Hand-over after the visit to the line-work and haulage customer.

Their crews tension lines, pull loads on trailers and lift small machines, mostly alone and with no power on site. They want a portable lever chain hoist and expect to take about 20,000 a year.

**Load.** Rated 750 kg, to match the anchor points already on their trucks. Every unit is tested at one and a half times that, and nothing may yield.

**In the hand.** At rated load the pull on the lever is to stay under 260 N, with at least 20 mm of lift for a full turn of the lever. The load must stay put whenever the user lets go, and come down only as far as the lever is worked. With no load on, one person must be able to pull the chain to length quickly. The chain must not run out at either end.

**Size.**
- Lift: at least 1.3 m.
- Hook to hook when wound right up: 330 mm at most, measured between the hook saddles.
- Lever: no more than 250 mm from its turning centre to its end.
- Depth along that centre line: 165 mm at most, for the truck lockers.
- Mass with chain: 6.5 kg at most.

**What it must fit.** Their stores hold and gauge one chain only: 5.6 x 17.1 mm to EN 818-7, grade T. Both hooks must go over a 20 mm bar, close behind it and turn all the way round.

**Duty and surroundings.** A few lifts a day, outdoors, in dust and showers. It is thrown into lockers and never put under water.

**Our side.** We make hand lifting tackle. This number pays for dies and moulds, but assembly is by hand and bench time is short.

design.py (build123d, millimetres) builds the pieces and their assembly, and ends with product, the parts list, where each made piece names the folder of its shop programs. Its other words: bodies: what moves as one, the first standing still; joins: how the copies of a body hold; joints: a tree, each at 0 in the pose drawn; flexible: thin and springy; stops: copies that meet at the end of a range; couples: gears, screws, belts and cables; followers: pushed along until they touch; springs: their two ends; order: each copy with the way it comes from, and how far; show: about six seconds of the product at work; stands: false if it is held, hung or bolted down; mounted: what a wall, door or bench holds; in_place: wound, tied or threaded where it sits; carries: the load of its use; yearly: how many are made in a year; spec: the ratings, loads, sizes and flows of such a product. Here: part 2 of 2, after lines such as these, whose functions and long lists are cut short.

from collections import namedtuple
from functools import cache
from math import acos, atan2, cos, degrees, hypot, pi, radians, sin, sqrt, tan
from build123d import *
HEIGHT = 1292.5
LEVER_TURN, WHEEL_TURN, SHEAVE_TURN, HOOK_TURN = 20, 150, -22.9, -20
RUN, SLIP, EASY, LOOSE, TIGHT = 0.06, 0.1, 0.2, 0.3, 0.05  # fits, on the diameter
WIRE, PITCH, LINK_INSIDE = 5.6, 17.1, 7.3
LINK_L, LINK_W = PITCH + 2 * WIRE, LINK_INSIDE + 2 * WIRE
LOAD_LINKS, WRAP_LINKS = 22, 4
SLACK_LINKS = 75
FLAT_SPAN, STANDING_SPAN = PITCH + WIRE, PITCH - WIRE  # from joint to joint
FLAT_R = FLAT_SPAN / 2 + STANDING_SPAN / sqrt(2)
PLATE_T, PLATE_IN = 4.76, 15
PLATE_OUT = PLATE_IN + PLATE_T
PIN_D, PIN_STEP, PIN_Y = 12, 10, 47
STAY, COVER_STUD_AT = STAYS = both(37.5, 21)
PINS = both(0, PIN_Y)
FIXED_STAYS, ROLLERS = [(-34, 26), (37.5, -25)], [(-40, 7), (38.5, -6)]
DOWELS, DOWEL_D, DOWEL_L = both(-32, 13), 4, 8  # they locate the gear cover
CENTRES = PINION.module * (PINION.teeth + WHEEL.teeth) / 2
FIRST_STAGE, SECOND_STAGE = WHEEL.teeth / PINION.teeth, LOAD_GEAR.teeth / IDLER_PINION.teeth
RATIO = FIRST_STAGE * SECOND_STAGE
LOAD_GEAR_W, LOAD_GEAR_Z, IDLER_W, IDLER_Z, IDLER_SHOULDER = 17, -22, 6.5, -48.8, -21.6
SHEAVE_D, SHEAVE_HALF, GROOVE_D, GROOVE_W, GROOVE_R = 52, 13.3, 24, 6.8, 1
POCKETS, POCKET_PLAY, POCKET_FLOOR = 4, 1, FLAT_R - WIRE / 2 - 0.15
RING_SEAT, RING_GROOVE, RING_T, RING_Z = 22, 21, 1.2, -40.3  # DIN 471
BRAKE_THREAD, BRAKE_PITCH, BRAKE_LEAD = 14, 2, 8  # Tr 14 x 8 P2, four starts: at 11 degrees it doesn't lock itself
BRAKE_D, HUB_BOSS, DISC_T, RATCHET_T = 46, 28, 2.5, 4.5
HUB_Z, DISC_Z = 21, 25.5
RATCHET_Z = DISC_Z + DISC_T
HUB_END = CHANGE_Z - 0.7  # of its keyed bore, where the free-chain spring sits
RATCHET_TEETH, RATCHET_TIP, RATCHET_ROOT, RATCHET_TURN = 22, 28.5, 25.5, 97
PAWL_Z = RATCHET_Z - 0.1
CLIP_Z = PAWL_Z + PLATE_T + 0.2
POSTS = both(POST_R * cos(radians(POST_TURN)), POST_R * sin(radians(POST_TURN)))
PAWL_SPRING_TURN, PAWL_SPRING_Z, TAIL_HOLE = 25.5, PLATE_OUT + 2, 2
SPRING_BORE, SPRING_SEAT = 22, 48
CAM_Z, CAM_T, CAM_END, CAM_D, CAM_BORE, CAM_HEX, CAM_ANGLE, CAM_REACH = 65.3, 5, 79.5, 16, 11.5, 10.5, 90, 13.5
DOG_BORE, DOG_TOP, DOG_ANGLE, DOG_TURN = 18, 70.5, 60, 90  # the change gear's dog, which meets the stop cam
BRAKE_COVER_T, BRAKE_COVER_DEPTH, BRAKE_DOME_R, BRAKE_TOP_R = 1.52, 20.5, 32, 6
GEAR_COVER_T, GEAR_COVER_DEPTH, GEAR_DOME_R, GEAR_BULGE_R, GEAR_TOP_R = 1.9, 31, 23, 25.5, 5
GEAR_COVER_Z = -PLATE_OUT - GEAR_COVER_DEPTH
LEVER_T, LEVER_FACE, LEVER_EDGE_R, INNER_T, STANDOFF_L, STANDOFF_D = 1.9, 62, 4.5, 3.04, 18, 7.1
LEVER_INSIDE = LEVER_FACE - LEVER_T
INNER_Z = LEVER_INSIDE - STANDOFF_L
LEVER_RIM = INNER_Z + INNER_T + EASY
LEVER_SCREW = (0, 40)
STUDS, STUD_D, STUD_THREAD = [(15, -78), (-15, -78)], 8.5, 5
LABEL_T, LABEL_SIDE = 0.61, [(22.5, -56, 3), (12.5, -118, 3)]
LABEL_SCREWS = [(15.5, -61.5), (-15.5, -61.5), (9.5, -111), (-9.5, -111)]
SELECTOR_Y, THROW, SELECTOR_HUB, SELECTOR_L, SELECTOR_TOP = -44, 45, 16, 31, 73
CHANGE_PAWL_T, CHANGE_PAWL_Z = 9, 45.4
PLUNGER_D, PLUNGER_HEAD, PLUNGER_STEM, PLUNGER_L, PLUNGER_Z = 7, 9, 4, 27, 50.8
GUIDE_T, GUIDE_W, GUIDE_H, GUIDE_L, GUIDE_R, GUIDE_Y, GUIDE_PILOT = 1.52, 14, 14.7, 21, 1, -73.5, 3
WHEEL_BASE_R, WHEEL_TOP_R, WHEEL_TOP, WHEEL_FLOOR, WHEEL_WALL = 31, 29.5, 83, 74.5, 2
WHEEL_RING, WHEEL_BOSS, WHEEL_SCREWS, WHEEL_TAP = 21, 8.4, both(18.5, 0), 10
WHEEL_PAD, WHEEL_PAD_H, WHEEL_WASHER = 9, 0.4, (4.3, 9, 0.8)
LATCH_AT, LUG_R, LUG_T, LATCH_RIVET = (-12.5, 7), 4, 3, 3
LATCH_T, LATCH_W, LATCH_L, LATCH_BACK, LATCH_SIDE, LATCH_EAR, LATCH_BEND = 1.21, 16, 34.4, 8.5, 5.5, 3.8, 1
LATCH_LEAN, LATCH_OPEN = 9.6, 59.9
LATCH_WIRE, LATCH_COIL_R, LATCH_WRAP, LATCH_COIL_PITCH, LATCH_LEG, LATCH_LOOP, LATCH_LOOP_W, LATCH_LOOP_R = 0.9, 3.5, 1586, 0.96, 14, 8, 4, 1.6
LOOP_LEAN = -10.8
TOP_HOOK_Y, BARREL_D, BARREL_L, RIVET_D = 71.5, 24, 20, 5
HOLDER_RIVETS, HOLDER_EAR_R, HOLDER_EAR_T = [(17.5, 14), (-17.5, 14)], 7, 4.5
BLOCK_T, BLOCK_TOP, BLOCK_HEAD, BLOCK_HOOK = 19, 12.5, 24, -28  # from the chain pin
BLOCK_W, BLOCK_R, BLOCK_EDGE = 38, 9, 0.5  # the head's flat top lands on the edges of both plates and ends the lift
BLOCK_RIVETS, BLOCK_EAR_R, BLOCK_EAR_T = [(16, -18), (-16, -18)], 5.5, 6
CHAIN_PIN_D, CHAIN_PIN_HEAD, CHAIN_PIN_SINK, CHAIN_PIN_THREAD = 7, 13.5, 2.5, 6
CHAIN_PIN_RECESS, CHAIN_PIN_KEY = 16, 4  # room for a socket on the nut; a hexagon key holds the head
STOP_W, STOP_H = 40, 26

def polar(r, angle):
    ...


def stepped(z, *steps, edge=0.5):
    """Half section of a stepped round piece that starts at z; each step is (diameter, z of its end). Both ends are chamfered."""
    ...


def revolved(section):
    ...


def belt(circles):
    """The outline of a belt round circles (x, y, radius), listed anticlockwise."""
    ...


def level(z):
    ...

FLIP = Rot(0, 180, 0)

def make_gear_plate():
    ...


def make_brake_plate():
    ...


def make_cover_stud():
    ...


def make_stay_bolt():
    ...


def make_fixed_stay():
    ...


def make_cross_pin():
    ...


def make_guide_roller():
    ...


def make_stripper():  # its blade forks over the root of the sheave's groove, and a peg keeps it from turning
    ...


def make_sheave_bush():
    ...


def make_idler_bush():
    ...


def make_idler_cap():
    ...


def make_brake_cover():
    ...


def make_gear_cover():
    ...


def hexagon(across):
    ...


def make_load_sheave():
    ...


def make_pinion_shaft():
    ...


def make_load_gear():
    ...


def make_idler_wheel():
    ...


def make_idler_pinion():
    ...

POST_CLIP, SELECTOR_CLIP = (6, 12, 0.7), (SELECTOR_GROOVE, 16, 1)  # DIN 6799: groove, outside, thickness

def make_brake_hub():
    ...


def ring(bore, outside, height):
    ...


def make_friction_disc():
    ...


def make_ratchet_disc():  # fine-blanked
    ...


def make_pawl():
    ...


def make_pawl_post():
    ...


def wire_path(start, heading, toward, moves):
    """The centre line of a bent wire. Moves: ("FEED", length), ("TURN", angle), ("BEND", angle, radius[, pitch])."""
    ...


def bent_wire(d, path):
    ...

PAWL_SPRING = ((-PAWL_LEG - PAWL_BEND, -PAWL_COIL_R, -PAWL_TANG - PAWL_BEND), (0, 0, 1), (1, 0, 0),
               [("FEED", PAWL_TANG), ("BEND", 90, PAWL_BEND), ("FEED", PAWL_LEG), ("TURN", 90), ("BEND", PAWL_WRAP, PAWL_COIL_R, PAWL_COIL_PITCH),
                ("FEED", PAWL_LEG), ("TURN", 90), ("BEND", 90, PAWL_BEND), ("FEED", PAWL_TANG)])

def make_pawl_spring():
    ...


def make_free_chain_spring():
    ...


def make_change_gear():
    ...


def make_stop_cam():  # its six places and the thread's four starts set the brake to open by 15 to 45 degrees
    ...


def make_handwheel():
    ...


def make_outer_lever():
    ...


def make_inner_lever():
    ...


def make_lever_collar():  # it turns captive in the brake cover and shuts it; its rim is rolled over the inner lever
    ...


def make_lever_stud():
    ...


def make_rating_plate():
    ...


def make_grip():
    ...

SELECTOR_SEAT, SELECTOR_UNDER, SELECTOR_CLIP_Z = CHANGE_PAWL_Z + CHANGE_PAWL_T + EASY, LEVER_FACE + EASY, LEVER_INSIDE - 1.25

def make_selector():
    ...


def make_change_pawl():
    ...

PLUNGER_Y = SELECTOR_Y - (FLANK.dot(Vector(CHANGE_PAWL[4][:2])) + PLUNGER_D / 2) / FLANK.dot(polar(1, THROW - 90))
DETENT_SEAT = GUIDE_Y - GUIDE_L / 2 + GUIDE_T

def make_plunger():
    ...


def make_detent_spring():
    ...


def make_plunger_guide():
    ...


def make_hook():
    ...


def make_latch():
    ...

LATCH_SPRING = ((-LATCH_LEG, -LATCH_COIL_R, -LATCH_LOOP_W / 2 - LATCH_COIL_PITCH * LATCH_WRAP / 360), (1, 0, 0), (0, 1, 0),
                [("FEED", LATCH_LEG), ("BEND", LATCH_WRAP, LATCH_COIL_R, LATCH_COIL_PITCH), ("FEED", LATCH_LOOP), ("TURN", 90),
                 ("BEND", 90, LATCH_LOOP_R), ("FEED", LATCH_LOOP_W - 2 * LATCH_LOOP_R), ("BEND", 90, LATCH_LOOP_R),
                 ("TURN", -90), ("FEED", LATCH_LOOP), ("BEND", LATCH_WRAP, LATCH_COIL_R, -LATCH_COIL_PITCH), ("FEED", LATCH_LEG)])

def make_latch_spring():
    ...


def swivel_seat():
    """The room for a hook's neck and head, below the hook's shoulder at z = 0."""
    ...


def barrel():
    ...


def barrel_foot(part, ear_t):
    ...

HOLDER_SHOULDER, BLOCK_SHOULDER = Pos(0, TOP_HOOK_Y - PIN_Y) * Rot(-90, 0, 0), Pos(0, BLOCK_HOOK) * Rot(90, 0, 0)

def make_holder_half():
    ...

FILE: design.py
def link_seat():
    """The room for the chain's last link, and for the end of the one before it."""
    middle = (PITCH - CHAIN_PIN_D) / 2
    with BuildPart() as part:
        with BuildSketch(), Locations((0, middle + PITCH / 2)):
            SlotOverall(LINK_L + PITCH + POCKET_PLAY, LINK_W + POCKET_PLAY, rotation=90)
        extrude(amount=GROOVE_W / 2, both=True)
        with Locations((0, BLOCK_TOP + 4.8)):
            Cylinder((LINK_W + POCKET_PLAY) / 2, GROOVE_W, rotation=(0, 90, 0))
    return part.part

def pin_seat():
    """The room for the chain pin's head and nut."""
    with BuildPart() as part:
        with Locations((0, 0, BLOCK_T / 2), (0, 0, -BLOCK_T / 2)):
            Cylinder(CHAIN_PIN_RECESS / 2, 2 * CHAIN_PIN_SINK)
    return part.part


def block_casting():
    """About the chain pin; the halves meet at z = 0."""
    (right, left), rib = BLOCK_RIVETS, BLOCK_W / 2 - 6
    with BuildPart() as head:
        with BuildSketch(Plane.XZ.offset(-BLOCK_TOP)):
            RectangleRounded(BLOCK_W, BLOCK_T, BLOCK_R)
        extrude(amount=BLOCK_HEAD)
        fillet(head.edges().group_by(Axis.Y)[-1], BLOCK_EDGE)
        fillet(head.edges().group_by(Axis.Y)[0], 1.5)
    with BuildPart() as part:
        extrude(belt([(rib, 6, 4), (-rib, 6, 4), (*left, BLOCK_EAR_R), (-6, -21.5, 5), (6, -21.5, 5), (*right, BLOCK_EAR_R)]), BLOCK_EAR_T)
        fillet(part.edges().group_by(Axis.Z)[-1], 1)
        add([head.part, BLOCK_SHOULDER * barrel()])
        split(bisect_by=Plane.XY)
        fillet(barrel_foot(part, BLOCK_EAR_T), 1)
        add([BLOCK_SHOULDER * swivel_seat(), link_seat(), pin_seat()], mode=Mode.SUBTRACT)
    return part.part


def make_block_half():
    with BuildPart() as part:
        add(block_casting())
        Hole((CHAIN_PIN_D + EASY) / 2)
        with Locations(*BLOCK_RIVETS):
            Hole((RIVET_D + EASY) / 2)
    return part.part


def end_stop_casting():  # wider than the gap between the plates
    with BuildPart() as part:
        with BuildSketch(Plane.XZ.offset(-BLOCK_TOP)):
            RectangleRounded(STOP_W, BLOCK_T, 7)
        extrude(amount=STOP_H)
        fillet(part.edges().filter_by(Plane.XZ), 1.5)
        add([link_seat(), pin_seat()], mode=Mode.SUBTRACT)
    return part.part


def make_end_stop():
    with BuildPart() as part:
        add(end_stop_casting())
        Hole((CHAIN_PIN_D + EASY) / 2)
    return part.part


PIN_SEAT = BLOCK_T / 2 - CHAIN_PIN_SINK
CHAIN_PIN = stepped(-BLOCK_T / 2, (CHAIN_PIN_HEAD, -PIN_SEAT), (CHAIN_PIN_D, PIN_SEAT - 1.2), (CHAIN_PIN_THREAD, PIN_SEAT + 7.5))


def make_chain_pin():
    with BuildPart() as part:
        add(revolved(CHAIN_PIN))
        with BuildSketch(level(-BLOCK_T / 2)):
            add(hexagon(CHAIN_PIN_KEY))
        extrude(amount=CHAIN_PIN_SINK, mode=Mode.SUBTRACT)
    return part.part


# ---- Bought parts

def make_link():
    """Along y, flat on z = 0."""
    with BuildPart() as part:
        with BuildSketch(mode=Mode.PRIVATE) as middle:
            SlotOverall(LINK_L - WIRE, LINK_W - WIRE, rotation=90)
        add(bent_wire(WIRE, middle.wire()))
        with Locations(((WIRE - LINK_W) / 2, 0)):
            Cylinder(WIRE / 2 + 0.15, 3, rotation=(90, 0, 0))  # the trimmed weld
    return part.part


def make_lock_nut(d, across, body, height):
    with BuildPart() as part:
        r = across / 2
        add(revolved([(d / 2, 0), (r, 0), (1.16 * r, 0.1 * d), (1.16 * r, body - 0.1 * d), (0.94 * r, body), (0.8 * r, height), (d / 2, height)]))
        extrude(hexagon(across), height, mode=Mode.INTERSECT)
    return part.part


def make_pan_screw(d, length, head, height):
    with BuildPart() as part:
        add(revolved(stepped(-length, (d, 1), edge=0.12 * d)))
        with BuildSketch():
            Circle(head / 2)
        extrude(amount=height)
        fillet(part.edges().group_by(Axis.Z)[-1], 0.55 * height)
        for plane in (Plane.XZ, Plane.YZ):
            with BuildSketch(plane):
                Polygon((-0.1 * d, 0.3 * height), (0.1 * d, 0.3 * height), (0.5 * d, height), (-0.5 * d, height), align=None)
            extrude(amount=0.1 * d, both=True, mode=Mode.SUBTRACT)
    return part.part


def make_rivet(d, grip):
    with BuildPart() as part:
        with BuildSketch(Plane.XZ):
            with BuildLine():
                Polyline((0.875 * d, 0), (d / 2, 0), (d / 2, -grip), (0.875 * d, -grip))
                TangentArc((0, 0.6 * d), (0.875 * d, 0), tangent=(1, 0))
                TangentArc((0, -grip - 0.6 * d), (0.875 * d, -grip), tangent=(1, 0))
                Line((0, 0.6 * d), (0, -grip - 0.6 * d))
            make_face()
        revolve(axis=Axis.Z)
    return part.part


def make_clip(groove, outside, t, mouth=0.8):
    with BuildPart() as part:
        add(ring(groove, outside, t))
        Box(outside, mouth * groove, 3 * t, align=(Align.MIN, Align.CENTER, Align.CENTER), mode=Mode.SUBTRACT)
    return part.part


# ---- Places

AXIS = Pos(0, 0, HEIGHT) * Rot(90, 0, 0)
LEVER = AXIS * Rot(0, 0, LEVER_TURN)
SELECTOR = LEVER * Pos(0, SELECTOR_Y) * Rot(0, 0, -THROW)
HANDWHEEL = AXIS * Rot(0, 0, WHEEL_TURN)
SIDES = [AXIS, AXIS * Rot(0, 0, 180)]
IDLER_PLACES = [AXIS * Pos(polar(CENTRES, a)) * Rot(0, 0, a + SECOND_STAGE * (a - SHEAVE_TURN)) for a in (90, 270)]
POST_PLACES = [side * Pos(POSTS[0]) for side in SIDES]
PAWL_SPRING_PLACES = [post * Pos(0, 0, PAWL_SPRING_Z) * Rot(0, 0, PAWL_SPRING_TURN) for post in POST_PLACES]

# The chain's joints, from the bottom block over the sheave to the end stop
KNUCKLES = [Vector(FLAT_R, s * FLAT_SPAN / 2).rotate(Axis.Z, SHEAVE_TURN + a) for a in (180, 90, 0) for s in (1, -1)][:WRAP_LINKS + 1]
for k in range(LOAD_LINKS):
    KNUCKLES.insert(0, KNUCKLES[0] - Vector(0, (STANDING_SPAN, FLAT_SPAN)[k % 2]))
for k in range(SLACK_LINKS):
    KNUCKLES.append(KNUCKLES[-1] - Vector(0, (FLAT_SPAN, STANDING_SPAN)[k % 2]))
LINKS = [AXIS * Pos((a + b) / 2) * Rot(0, 0, degrees(atan2(a.X - b.X, b.Y - a.Y))) * Rot(0, 0 if k % 2 else 90, 0)
         for k, (a, b) in enumerate(zip(KNUCKLES, KNUCKLES[1:]))]
BLOCK, END_STOP = (AXIS * Pos(KNUCKLES[k]) * Pos(0, (WIRE + CHAIN_PIN_D) / 2) * Rot(0, 90, 0) for k in (0, -1))
HOLDER = AXIS * Pos(0, PIN_Y)
HOOKS = [AXIS * Pos(0, TOP_HOOK_Y), BLOCK * Pos(0, BLOCK_HOOK) * Rot(0, HOOK_TURN - 90, 0) * Rot(180, 0, 0)]
PIVOTS = [hook * Pos(LATCH_AT) for hook in HOOKS]
LATCH_SPRING_PLACES = [pivot * Rot(0, 0, 90 + LOOP_LEAN - LATCH_WRAP) for pivot in PIVOTS]
LATCH_ON_PIVOT = Rot(0, 0, LATCH_LEAN) * Plane.YZ.offset(-LATCH_BACK).location

if __name__ == "__main__":
    cover_stud, fixed_stay, cross_pin, roller = make_cover_stud(), make_fixed_stay(), make_cross_pin(), make_guide_roller()
    sheave_bush, idler_bush, idler_pinion, idler_wheel = make_sheave_bush(), make_idler_bush(), make_idler_pinion(), make_idler_wheel()
    disc, pawl, post, pawl_spring, stud = make_friction_disc(), make_pawl(), make_pawl_post(), make_pawl_spring(), make_lever_stud()
    hook, latch, latch_spring, holder, block = make_hook(), make_latch(), make_latch_spring(), make_holder_half(), make_block_half()
    link, chain_pin, post_clip, idler_cap = make_link(), make_chain_pin(), make_clip(*POST_CLIP), make_idler_cap()
    nut8, nut6, nut5 = make_lock_nut(8, 13, 6.8, 9.2), make_lock_nut(6, 10, 5.2, 7), make_lock_nut(5, 8, 4.7, 6.2)
    screw4, screw3, nut3 = make_pan_screw(4, 20, 8, 3.1), make_pan_screw(3, 8, 5.6, 2.4), make_lock_nut(3, 5.5, 2.4, 4)
    holder_rivet, block_rivet = make_rivet(RIVET_D, 2 * HOLDER_EAR_T), make_rivet(RIVET_D, 2 * BLOCK_EAR_T)

    latch_rivet, washer4, dowel = make_rivet(LATCH_RIVET, LATCH_W), ring(*WHEEL_WASHER), revolved(stepped(0, (DOWEL_D, DOWEL_L), edge=0.3))
    assembly = Compound(children=[
        AXIS * Pos(0, 0, PLATE_IN) * make_brake_plate(),  # Brake plate-1
        AXIS * Pos(0, 0, -PLATE_OUT) * make_gear_plate(),  # Gear plate-1
        AXIS * Pos(STAY) * make_stay_bolt(),  # Stay bolt-1
        *[AXIS * Pos(COVER_STUD_AT) * side * cover_stud for side in (Pos(), FLIP)],  # Cover stud

        *[AXIS * Pos(*at, -PLATE_IN) * FLIP * dowel for at in DOWELS],  # Dowel
        *[AXIS * Pos(at) * fixed_stay for at in FIXED_STAYS],  # Fixed stay
        *[AXIS * Pos(at) * cross_pin for at in PINS],  # Cross pin
        *[AXIS * Pos(at) * roller for at in ROLLERS],  # Guide roller
        AXIS * Pos(0, -PIN_Y) * make_stripper(),  # Stripper-1
        AXIS * Pos(0, 0, PLATE_OUT) * make_brake_cover(),  # Brake cover-1
        AXIS * Pos(0, 0, -PLATE_OUT) * FLIP * make_gear_cover(),  # Gear cover-1
        *[AXIS * Pos(*at, PLATE_OUT + BRAKE_COVER_T) * Rot(0, 0, 30) * nut8 for at in STAYS + PINS],  # Cover nut
        *[AXIS * Pos(*at, -PLATE_OUT - GEAR_COVER_T) * FLIP * Rot(0, 0, 30) * nut8 for at in STAYS + FIXED_STAYS],  # Cover nut
        *[side * Pos(0, 0, PLATE_IN) * sheave_bush for side in (AXIS, AXIS * FLIP)],  # Sheave bush
        *[place * Pos(0, 0, -PLATE_OUT) * idler_bush for place in IDLER_PLACES],  # Idler bush
        *[place * Pos(0, 0, GEAR_COVER_Z) * FLIP * idler_cap for place in IDLER_PLACES],  # Idler cap
        AXIS * Rot(0, 0, SHEAVE_TURN) * make_load_sheave(),  # Load sheave-1
        AXIS * Pos(0, 0, LOAD_GEAR_Z - LOAD_GEAR_W) * Rot(0, 0, SHEAVE_TURN) * make_load_gear(),  # Load gear-1
        AXIS * Pos(0, 0, RING_Z) * make_clip(RING_GROOVE, 27, RING_T, 0.1),  # Snap ring-1
        *[place * idler_pinion for place in IDLER_PLACES],  # Idler pinion
        *[place * Pos(0, 0, IDLER_Z) * idler_wheel for place in IDLER_PLACES],  # Idler wheel
        AXIS * make_pinion_shaft(),  # Pinion shaft-1
        AXIS * make_brake_hub(),  # Brake hub-1
        *[AXIS * Pos(0, 0, z) * disc for z in (DISC_Z, RATCHET_Z + RATCHET_T)],  # Friction disc
        AXIS * Pos(0, 0, RATCHET_Z) * Rot(0, 0, RATCHET_TURN) * make_ratchet_disc(),  # Ratchet disc-1
        *[place * post for place in POST_PLACES],  # Pawl post
        *[place * Pos(0, 0, PAWL_Z) * Rot(0, 0, RATCHET_TURN) * pawl for place in POST_PLACES],  # Pawl
        *[place * pawl_spring for place in PAWL_SPRING_PLACES],  # Pawl spring
        *[place * Pos(0, 0, CLIP_Z) * post_clip for place in POST_PLACES],  # Pawl clip
        AXIS * Pos(0, 0, HUB_END) * make_free_chain_spring(),  # Free chain spring-1
        HANDWHEEL * make_change_gear(),  # Change gear-1
        AXIS * Pos(0, 0, CAM_Z) * make_stop_cam(),  # Stop cam-1
        HANDWHEEL * make_handwheel(),  # Handwheel-1
        *[HANDWHEEL * Pos(*at, WHEEL_FLOOR) * washer4 for at in WHEEL_SCREWS],  # Handwheel washer
        *[HANDWHEEL * Pos(*at, WHEEL_FLOOR + WHEEL_WASHER[2]) * screw4 for at in WHEEL_SCREWS],  # Handwheel screw
        AXIS * Pos(0, 0, CAM_END) * ring(8.4, 16, 1.6),  # End washer-1
        AXIS * Pos(0, 0, CAM_END + 1.6) * nut8,  # End nut-1
        LEVER * make_outer_lever(),  # Outer lever-1
        LEVER * Pos(0, 0, INNER_Z) * make_inner_lever(),  # Inner lever-1
        LEVER * make_lever_collar(),  # Lever collar-1
        LEVER * Pos(*LEVER_SCREW, INNER_Z) * ring(5, STANDOFF_D, STANDOFF_L),  # Standoff-1
        LEVER * Pos(*LEVER_SCREW, LEVER_FACE) * make_pan_screw(5, 10, 9.5, 3.7),  # Lever screw-1
        *[LEVER * Pos(at) * stud for at in STUDS],  # Lever stud
        *[LEVER * Pos(*at, INNER_Z) * FLIP * nut5 for at in STUDS],  # Lever nut
        LEVER * Pos(0, 0, LEVER_FACE) * make_rating_plate(),  # Rating plate-1
        *[LEVER * Pos(*at, LEVER_FACE + LABEL_T) * screw3 for at in LABEL_SCREWS],  # Plate screw
        *[LEVER * Pos(*at, LEVER_INSIDE) * FLIP * nut3 for at in LABEL_SCREWS],  # Plate nut
        LEVER * Pos(0, 0, (LEVER_RIM + LEVER_FACE) / 2) * make_grip(),  # Grip-1
        SELECTOR * make_selector(),  # Selector-1
        SELECTOR * Pos(0, 0, SELECTOR_CLIP_Z) * Rot(0, 0, THROW - 90) * make_clip(*SELECTOR_CLIP),  # Selector clip-1
        SELECTOR * Pos(0, 0, CHANGE_PAWL_Z) * make_change_pawl(),  # Change pawl-1
        LEVER * Pos(0, GUIDE_Y, LEVER_INSIDE) * FLIP * make_plunger_guide(),  # Plunger guide-1
        LEVER * Pos(0, PLUNGER_Y, PLUNGER_Z) * Rot(-90, 0, 0) * make_plunger(),  # Plunger-1
        LEVER * Pos(0, DETENT_SEAT, PLUNGER_Z) * Rot(-90, 0, 0) * make_detent_spring(),  # Detent spring-1
        *[place * hook for place in HOOKS],  # Hook
        *[pivot * LATCH_ON_PIVOT * latch for pivot in PIVOTS],  # Latch
        *[place * latch_spring for place in LATCH_SPRING_PLACES],  # Latch spring
        *[pivot * Pos(0, 0, LATCH_W / 2) * latch_rivet for pivot in PIVOTS],  # Latch rivet
        *[place * holder for place in (HOLDER, HOLDER * FLIP)],  # Holder half
        *[place * block for place in (BLOCK, BLOCK * FLIP)],  # Block half
        *[HOLDER * Pos(*at, HOLDER_EAR_T) * holder_rivet for at in HOLDER_RIVETS],  # Holder rivet
        *[BLOCK * Pos(*at, BLOCK_EAR_T) * block_rivet for at in BLOCK_RIVETS],  # Block rivet
        END_STOP * make_end_stop(),  # End stop-1
        *[place * chain_pin for place in (BLOCK, END_STOP)],  # Chain pin
        *[place * Pos(0, 0, PIN_SEAT) * nut6 for place in (BLOCK, END_STOP)],  # Chain nut
        *[place * link for place in LINKS],  # Chain link
    ])


def point(place, *at):
    return list((place * Pos(*at)).position)


def way(place, *direction):
    return list(Vector(point(place, *direction)) - place.position)


def copies(name, *numbers):
    return [f"{name}-{k}" for k in numbers]


def made(name, material, finish, **more):
    return {name: {"folder": name.lower().replace(" ", "_"), "material": material, "finish": finish, **more}}


def hinge(name, on, moves, place, axis=(0, 0, -1), **more):
    return {"name": name, "type": "hinge", "on": on, "moves": moves, "at": point(place), "axis": way(place, *axis), **more}


def put(names, side, travel=80, **more):
    return {"put": [names] if isinstance(names, str) else names, "from": side, "travel": travel, **more}


def torsion_spring(copy, place, wire, first, last):
    path = wire_path(*wire)
    return {"copy": copy, "from": [first, point(place, path @ 0)], "to": [last, point(place, path @ 1)]}


def latched_hook(k):
    side = way(HOOKS[k - 1], -1, 0, 0)
    return [{"put": [f"Hook-{k}"]}, put(f"Latch spring-{k}", side, 40),
            {"put": [f"Latch-{k}"], "path": [way(HOOKS[k - 1], -2, -12, 0), way(HOOKS[k - 1], -40, 0, 0)]},
            put(f"Latch rivet-{k}", way(HOOKS[k - 1], 0, 0, 1), 30)]


def lifted(angle):
    """The joints once the sheave has lifted by this angle: one link after another seats on one side and leaves on the other."""
    ends = [0, SEAT_TURN, SEAT_TURN + 45, SEAT_TURN + 90]
    return {"drive": angle * RATIO, **{f"{side} link {k + 1}": a - min(max(angle, a), b)
                                       for k, (a, b) in enumerate(zip(ends, ends[1:])) for side in ("load", "slack")}}


FRONT, BACK, LEFT, RIGHT = [0, -1, 0], [0, 1, 0], [-1, 0, 0], [1, 0, 0]
YELLOW, BLACK = "#f0a030 paint", "blackened steel"
SHEET, PLATE, ALLOY = "steel DC01", "structural steel S355", "alloy steel 42CrMo4"
GEAR_STEEL = "case-hardening steel 16MnCr5"
LINING = "sintered bronze"  # a friction grade with hard grains, not bearing bronze
BOLT_STEEL, SOFT_WIRE, SPRING, SINTERED = "bolt steel 23MnB4", "cold-heading steel C10C", "spring steel", "sintered steel"
BUSH_IRON = SINTERED
RATED, HAND_PULL = 750 * 9.81, 260
SEAT_TURN = 45 + SHEAVE_TURN
RELEASE = 360 - WHEEL_TURN - DOG_TURN - (DOG_ANGLE + CAM_ANGLE) / 2  # the dog's way from the shut brake to the stop cam
HOLDER_SWING, LINK_BEND = [-74, 74], 60
CLICK = 10

product = {
    "name": "Ratchet lever hoist, 750 kg",
    "yearly": 20000,
    "pieces": {
        **made("Brake plate", PLATE, YELLOW), **made("Gear plate", PLATE, YELLOW),
        **made("Stay bolt", BOLT_STEEL, BLACK), **made("Cover stud", SOFT_WIRE, YELLOW),
        **made("Fixed stay", SOFT_WIRE, YELLOW, set=True), **made("Cross pin", ALLOY, YELLOW),
        **made("Guide roller", GEAR_STEEL, BLACK), **made("Stripper", SINTERED, BLACK),
        **made("Brake cover", SHEET, YELLOW), **made("Gear cover", SHEET, YELLOW),
        **made("Sheave bush", BUSH_IRON, "steel"), **made("Idler bush", BUSH_IRON, "steel"), **made("Idler cap", BUSH_IRON, "steel"),
        **made("Load sheave", GEAR_STEEL, BLACK), **made("Load gear", GEAR_STEEL, BLACK), **made("Pinion shaft", GEAR_STEEL, BLACK),
        **made("Idler pinion", GEAR_STEEL, BLACK), **made("Idler wheel", GEAR_STEEL, BLACK),
        **made("Brake hub", ALLOY, BLACK), **made("Friction disc", LINING, "steel"), **made("Ratchet disc", "steel C45", BLACK),
        **made("Pawl", "steel C45", BLACK), **made("Pawl post", GEAR_STEEL, BLACK, set=True), **made("Pawl spring", SPRING, BLACK),
        **made("Free chain spring", SPRING, BLACK), **made("Change gear", ALLOY, BLACK), **made("Stop cam", SINTERED, BLACK),
        **made("Handwheel", "PA6-GF30", "black plastic"),
        **made("Outer lever", SHEET, YELLOW), **made("Inner lever", SHEET, YELLOW), **made("Lever stud", SOFT_WIRE, YELLOW),
        **made("Lever collar", "mild steel S235", "zinc steel", set=True),
        **made("Rating plate", "aluminium 5052-H32", "#f0eeea paint"), **made("Grip", "rubber NBR", "black rubber"),
        **made("Selector", ALLOY, BLACK), **made("Change pawl", SINTERED, BLACK), **made("Plunger", SOFT_WIRE, BLACK),
        **made("Plunger guide", SHEET, YELLOW), **made("Detent spring", SPRING, BLACK),
        **made("Hook", ALLOY, YELLOW), **made("Latch", SHEET, BLACK), **made("Latch spring", SPRING, BLACK),
        **made("Holder half", ALLOY, YELLOW), **made("Block half", ALLOY, YELLOW), **made("End stop", ALLOY, YELLOW),
        **made("Chain pin", "maraging steel X2NiCoMo18-8-5", BLACK),
        "Chain link": {"bought": "load chain EN 818-7 T 5.6 x 17.1", "material": ALLOY, "finish": "zinc steel", "grams": 11.7},
        "Cover nut": {"bought": "ISO7040 M8", "finish": BLACK}, "End nut": {"bought": "ISO7040 M8"}, "End washer": {"bought": "ISO7089 M8"},
        "Chain nut": {"bought": "ISO7040 M6", "finish": BLACK}, "Lever nut": {"bought": "ISO7040 M5"},
        "Standoff": {"bought": "STANDOFF M5x18"},
        "Dowel": {"bought": "ISO2338 4x8"}, "Handwheel washer": {"bought": "ISO7089 M4"},
        "Lever screw": {"bought": "ISO7045 M5x10"}, "Handwheel screw": {"bought": "ISO7045 M4x20"},  # both have a locking patch
        "Plate screw": {"bought": "ISO7045 M3x8"}, "Plate nut": {"bought": "ISO10511 M3"},
        "Pawl clip": {"bought": "DIN6799 6"}, "Selector clip": {"bought": "DIN6799 8"},
        "Snap ring": {"bought": "circlip DIN 471 22 x 1.2", "material": SPRING, "finish": BLACK, "flexible": True},
        "Holder rivet": {"bought": "RIVET 5x9", "finish": YELLOW}, "Block rivet": {"bought": "RIVET 5x12", "finish": YELLOW},
        "Latch rivet": {"bought": "RIVET 3x16", "finish": BLACK},  # rivets are named by their grip
    },
    "bodies": {
        "frame": ["Brake plate-1"],
        "shaft": ["Pinion shaft-1", "Brake hub-1", *copies("Friction disc", 1, 2), "Free chain spring-1", "Stop cam-1", "End washer-1", "End nut-1"],
        "ratchet": ["Ratchet disc-1"],
        "handwheel": ["Change gear-1", "Handwheel-1", *copies("Handwheel washer", 1, 2), *copies("Handwheel screw", 1, 2)],
        "lever": ["Outer lever-1", "Inner lever-1", "Lever collar-1", "Standoff-1", "Lever screw-1", *copies("Lever stud", 1, 2), *copies("Lever nut", 1, 2),
                  "Rating plate-1", *copies("Plate screw", 1, 2, 3, 4), *copies("Plate nut", 1, 2, 3, 4), "Grip-1", "Plunger guide-1", "Detent spring-1"],
        "selector": ["Selector-1", "Selector clip-1", "Change pawl-1"],
        "plunger": ["Plunger-1"],
        "sheave": ["Load sheave-1", "Load gear-1", "Snap ring-1", *copies("Chain link", LOAD_LINKS + 1, LOAD_LINKS + 2)],
        "holder": [*copies("Holder half", 1, 2), *copies("Holder rivet", 1, 2)],
        **{f"{body} {k}": [f"{name}-{k}" for name in names] for k in (1, 2) for body, names in [
            ("idler", ["Idler pinion", "Idler wheel"]), ("roller", ["Guide roller"]), ("pawl", ["Pawl"]),
            ("hook", ["Hook", "Latch spring"]), ("latch", ["Latch", "Latch rivet"])]},
        **{f"load {k}": copies("Chain link", LOAD_LINKS + 1 - k) for k in (1, 2)},
        **{f"slack {k}": copies("Chain link", LOAD_LINKS + WRAP_LINKS + 2 - k) for k in (2, 3)},
        "load 3": [*copies("Chain link", *range(1, LOAD_LINKS - 1)), *copies("Block half", 1, 2), *copies("Block rivet", 1, 2), "Chain pin-1", "Chain nut-1"],
        "slack 1": [*copies("Chain link", *range(LOAD_LINKS + WRAP_LINKS + 1, len(LINKS) + 1)), "End stop-1", "Chain pin-2", "Chain nut-2"],
    },
    "joins": [
        ["Sheave bush-1", "Brake plate-1", "press"], ["Sheave bush-2", "Gear plate-1", "press"],
        *[[piece, "Gear plate-1", "press"] for piece in copies("Idler bush", 1, 2) + copies("Dowel", 1, 2) + ["Cover stud-2"]],
        *[[cap, "Gear cover-1", "press"] for cap in copies("Idler cap", 1, 2)],
        *[[pin, "Brake plate-1", "press"] for pin in copies("Cross pin", 1, 2) + ["Cover stud-1"]],
        *[[pin, "Brake plate-1", "stake"] for pin in copies("Fixed stay", 1, 2) + copies("Pawl post", 1, 2)],
        *[[piece, "Outer lever-1", "weld"] for piece in ["Plunger guide-1", *copies("Lever stud", 1, 2)]],  # resistance welds
        ["Standoff-1", "Inner lever-1", "press"], ["Lever collar-1", "Inner lever-1", "stake"], ["Snap ring-1", "Load sheave-1", "snap"],
        ["Grip-1", "Outer lever-1", "press"],  # its stud also snaps into the lever
        *[[*copies("Chain link", k, k + 1), "linked"] for k in [*range(1, LOAD_LINKS - 2), LOAD_LINKS + 1, *range(LOAD_LINKS + WRAP_LINKS + 1, len(LINKS))]],
    ],
    "joints": [  # clockwise, which lifts, is positive
        hinge("drive", "frame", "shaft", AXIS, holds_by=["Pawl-1", "Ratchet disc-1"]),
        hinge("slip", "shaft", "ratchet", AXIS, holds_by=["Friction disc-1", "Ratchet disc-1"]),
        hinge("brake", "shaft", "handwheel", AXIS, type="screw", pitch=BRAKE_LEAD, range=[-RELEASE, 0], after={"selector": -THROW}),
        hinge("lever", "shaft", "lever", AXIS, after={"selector": -THROW}, holds_by=["Change pawl-1", "Change gear-1"]),
        hinge("selector", "lever", "selector", SELECTOR, range=[-2 * THROW, 0], holds_by=["Plunger-1", "Change pawl-1"]),
        hinge("plunger", "lever", "plunger", LEVER * Pos(0, PLUNGER_Y, PLUNGER_Z), (0, 1, 0), type="slide", range=[-4.5, 0.5]),
        hinge("sheave", "frame", "sheave", AXIS),
        hinge("holder", "frame", "holder", HOLDER, range=HOLDER_SWING),
        *[joint for k in (1, 2) for joint in [
            hinge(f"idler {k}", "frame", f"idler {k}", IDLER_PLACES[k - 1]),
            hinge(f"roller {k}", "frame", f"roller {k}", AXIS * Pos(ROLLERS[k - 1])),
            hinge(f"pawl {k}", "frame", f"pawl {k}", POST_PLACES[k - 1], range=[-15, 1]),
            hinge(f"swivel {k}", ("holder", "load 3")[k - 1], f"hook {k}", HOOKS[k - 1], (0, 1, 0), slack=True),
            hinge(f"latch {k}", f"hook {k}", f"latch {k}", PIVOTS[k - 1], range=[0, LATCH_OPEN])]],
        *[hinge(f"load link {k}", on, f"load {k}", AXIS * Pos(KNUCKLES[LOAD_LINKS + 1 - k]), range=[low, LINK_BEND], limp=True, slack=k > 1)
          for k, on, low in ((1, "sheave", -SEAT_TURN), (2, "load 1", -LINK_BEND), (3, "load 2", -LINK_BEND))],  # the first stops as it seats in the sheave
        *[hinge(f"slack link {k}", on, f"slack {k}", AXIS * Pos(KNUCKLES[LOAD_LINKS + WRAP_LINKS + 1 - k]), range=[-LINK_BEND, high], limp=True, slack=k < 3)
          for k, on, high in ((3, "sheave", 0), (2, "slack 3", LINK_BEND), (1, "slack 2", LINK_BEND))],
    ],
    "stops": [{"joint": "brake", "at": -RELEASE, "between": ["Change gear-1", "Stop cam-1"]},
              {"joint": "brake", "at": 0, "between": ["Change gear-1", "Friction disc-2"]},
              *[{"joint": f"latch {k}", "at": end, "between": [f"Latch-{k}", f"Hook-{k}"]} for k in (1, 2) for end in (0, LATCH_OPEN)]],

    "couples": [*[{"follows": f"idler {k}", "drive": "drive", "ratio": -1 / FIRST_STAGE, "between": [f"Idler wheel-{k}", "Pinion shaft-1"]} for k in (1, 2)],
                {"follows": "sheave", "drive": "idler 1", "ratio": -1 / SECOND_STAGE, "between": ["Load gear-1", "Idler pinion-1"]}],
    "followers": [*[{"joint": f"pawl {k}", "between": [f"Pawl-{k}", "Ratchet disc-1"], "toward": 1} for k in (1, 2)],
                  {"joint": "plunger", "between": ["Plunger-1", "Change pawl-1"], "toward": 1}],

    "springs": [
        {"copy": "Free chain spring-1", "from": ["shaft", point(AXIS, 0, 0, HUB_END)], "to": ["handwheel", point(AXIS, 0, 0, SPRING_SEAT)]},
        {"copy": "Detent spring-1", "from": ["lever", point(LEVER, 0, DETENT_SEAT, PLUNGER_Z)], "to": ["plunger", point(LEVER, 0, PLUNGER_Y - PLUNGER_HEAD, PLUNGER_Z)]},
        *[torsion_spring(f"Pawl spring-{k}", PAWL_SPRING_PLACES[k - 1], PAWL_SPRING, "frame", f"pawl {k}") for k in (1, 2)],
        *[{"copy": f"Latch spring-{k}", "from": [f"hook {k}", point(place, wire_path(*LATCH_SPRING) @ 0.5)], "to": [f"latch {k}", point(place, LATCH_SPRING[0])]}
          for k, place in zip((1, 2), LATCH_SPRING_PLACES)],
    ],
    "order": [
        {"group": "top hook", "steps": [*latched_hook(1), put("Holder half-1", FRONT), put("Holder half-2", BACK), put(copies("Holder rivet", 1, 2), FRONT)]},
        {"group": "bottom hook", "steps": [*latched_hook(2), put("Block half-1", RIGHT), put("Block half-2", LEFT), put(copies("Block rivet", 1, 2), RIGHT)]},
        {"group": "sheave", "steps": [{"put": ["Load sheave-1"]}, put("Stripper-1", [0, 0, -1])]},
        {"group": "gear plate", "steps": [{"put": ["Gear plate-1"]}, put("Sheave bush-2", FRONT), put(copies("Idler bush", 1, 2), BACK),
                                          put("Cover stud-2", FRONT), put(copies("Dowel", 1, 2), BACK)]},
        {"group": "gear cover", "steps": [{"put": ["Gear cover-1"]}, put(copies("Idler cap", 1, 2), FRONT)]},
        {"group": "brake cover", "steps": [{"put": ["Inner lever-1"]}, put("Standoff-1", BACK), put("Brake cover-1", BACK), put("Lever collar-1", BACK)]},
        {"group": "outer lever", "steps": [
            {"put": ["Outer lever-1"]}, put("Plunger guide-1", BACK), put(copies("Lever stud", 1, 2), BACK),
            put("Rating plate-1", FRONT), put(copies("Plate screw", 1, 2, 3, 4), FRONT), put(copies("Plate nut", 1, 2, 3, 4), BACK),
            put("Grip-1", way(LEVER, 0, -1, 0), 100),
            *[{"put": [piece], "path": [way(LEVER, 0, 26, 0), way(LEVER, 0, 0, -40)]} for piece in ("Detent spring-1", "Plunger-1")],
            put("Selector-1", FRONT), {"put": ["Selector clip-1"], "path": [way(LEVER, 0, 14, 0), way(LEVER, 0, 0, -40)]}, put("Change pawl-1", BACK)]},
        {"put": ["Brake plate-1"]}, put(copies("Pawl post", 1, 2), FRONT), put(copies("Fixed stay", 1, 2), BACK), put("Sheave bush-1", BACK),
        put(["Stay bolt-1", "Cover stud-1"], BACK), put("@sheave", BACK), put(copies("Guide roller", 1, 2), BACK),
        put("@gear plate", BACK), put("@top hook", [0, 0, 1]), put(copies("Cross pin", 1, 2), BACK),
        put("Load gear-1", BACK), put("Snap ring-1", BACK), put(copies("Idler pinion", 1, 2), BACK), put("Pinion shaft-1", BACK, 160),
        put(copies("Idler wheel", 1, 2), BACK), put("@gear cover", BACK), put(copies("Cover nut", 5, 6, 7, 8), BACK),
        *[put(piece, FRONT) for piece in [
            "Brake hub-1", "Friction disc-1", "Ratchet disc-1", "Friction disc-2", copies("Pawl spring", 1, 2), copies("Pawl", 1, 2)]],
        *[put(f"Pawl clip-{k}", way(POST_PLACES[k - 1], -1, 0, 0), 40) for k in (1, 2)],
        put("@brake cover", FRONT), put(copies("Cover nut", 1, 2), FRONT),
        *[{"put": [f"Cover nut-{k}"], "path": [[0, -10.5, 0], [-60, 0, up]]} for k, up in ((3, 60), (4, -60))],
        put("Free chain spring-1", FRONT), put("Change gear-1", FRONT, lead=BRAKE_LEAD, at=point(AXIS)),
        put("@outer lever", FRONT), put("Lever screw-1", FRONT), put(copies("Lever nut", 1, 2), BACK, 120),
        *[put(piece, FRONT) for piece in ["Stop cam-1", "Handwheel-1", copies("Handwheel washer", 1, 2), copies("Handwheel screw", 1, 2), "End washer-1", "End nut-1"]],
        *[{"put": [link], "in_place": "threaded"} for link in copies("Chain link", *range(LOAD_LINKS + 1, len(LINKS) + 1), *range(LOAD_LINKS, 0, -1))],
        put("@bottom hook", [0, 0, -1], 40), put("End stop-1", [0, 0, -1], 40), put(copies("Chain pin", 1, 2), LEFT, 60),
        {"put": copies("Chain nut", 1, 2), "path": [[10, 0, 0], [0, -60, 0]]},
    ],
    "show": [
        {"move": {"selector": -CLICK}, "seconds": 0.1}, {"move": {"lever": -72}, "seconds": 0.5}, {"move": {"selector": 0}, "seconds": 0.1},
        {"move": lifted(SEAT_TURN / 2), "seconds": 0.8},
        {"move": {"selector": -CLICK}, "seconds": 0.1}, {"move": {"lever": -144}, "seconds": 0.5}, {"move": {"selector": 0}, "seconds": 0.1},
        {"move": lifted(SEAT_TURN), "seconds": 0.8},
        {"move": {"selector": -THROW}, "seconds": 0.3},
        *[{"move": {**lifted(SEAT_TURN + turn), "lever": -144 - turn * RATIO}, "seconds": 0.9, "steady": True} for turn in (45, 90)],
        {"move": {"latch 2": LATCH_OPEN}, "seconds": 0.5}, {"move": {"latch 2": 0}, "seconds": 0.3},
    ],
    "stands": False,
    "mounted": ["Hook-1"],
    "carries": [{"on": ["Hook-2"], "newtons": RATED}],
    "spec": {"grams": 5500, "loads": [{"joint": "lever", "newtons": HAND_PULL}],
             "work": [{"drive": "drive", "by": "arm", "out": "sheave", "travel": 360 / RATIO, "newtons": RATED * POCKETS * PITCH / pi}]},
}
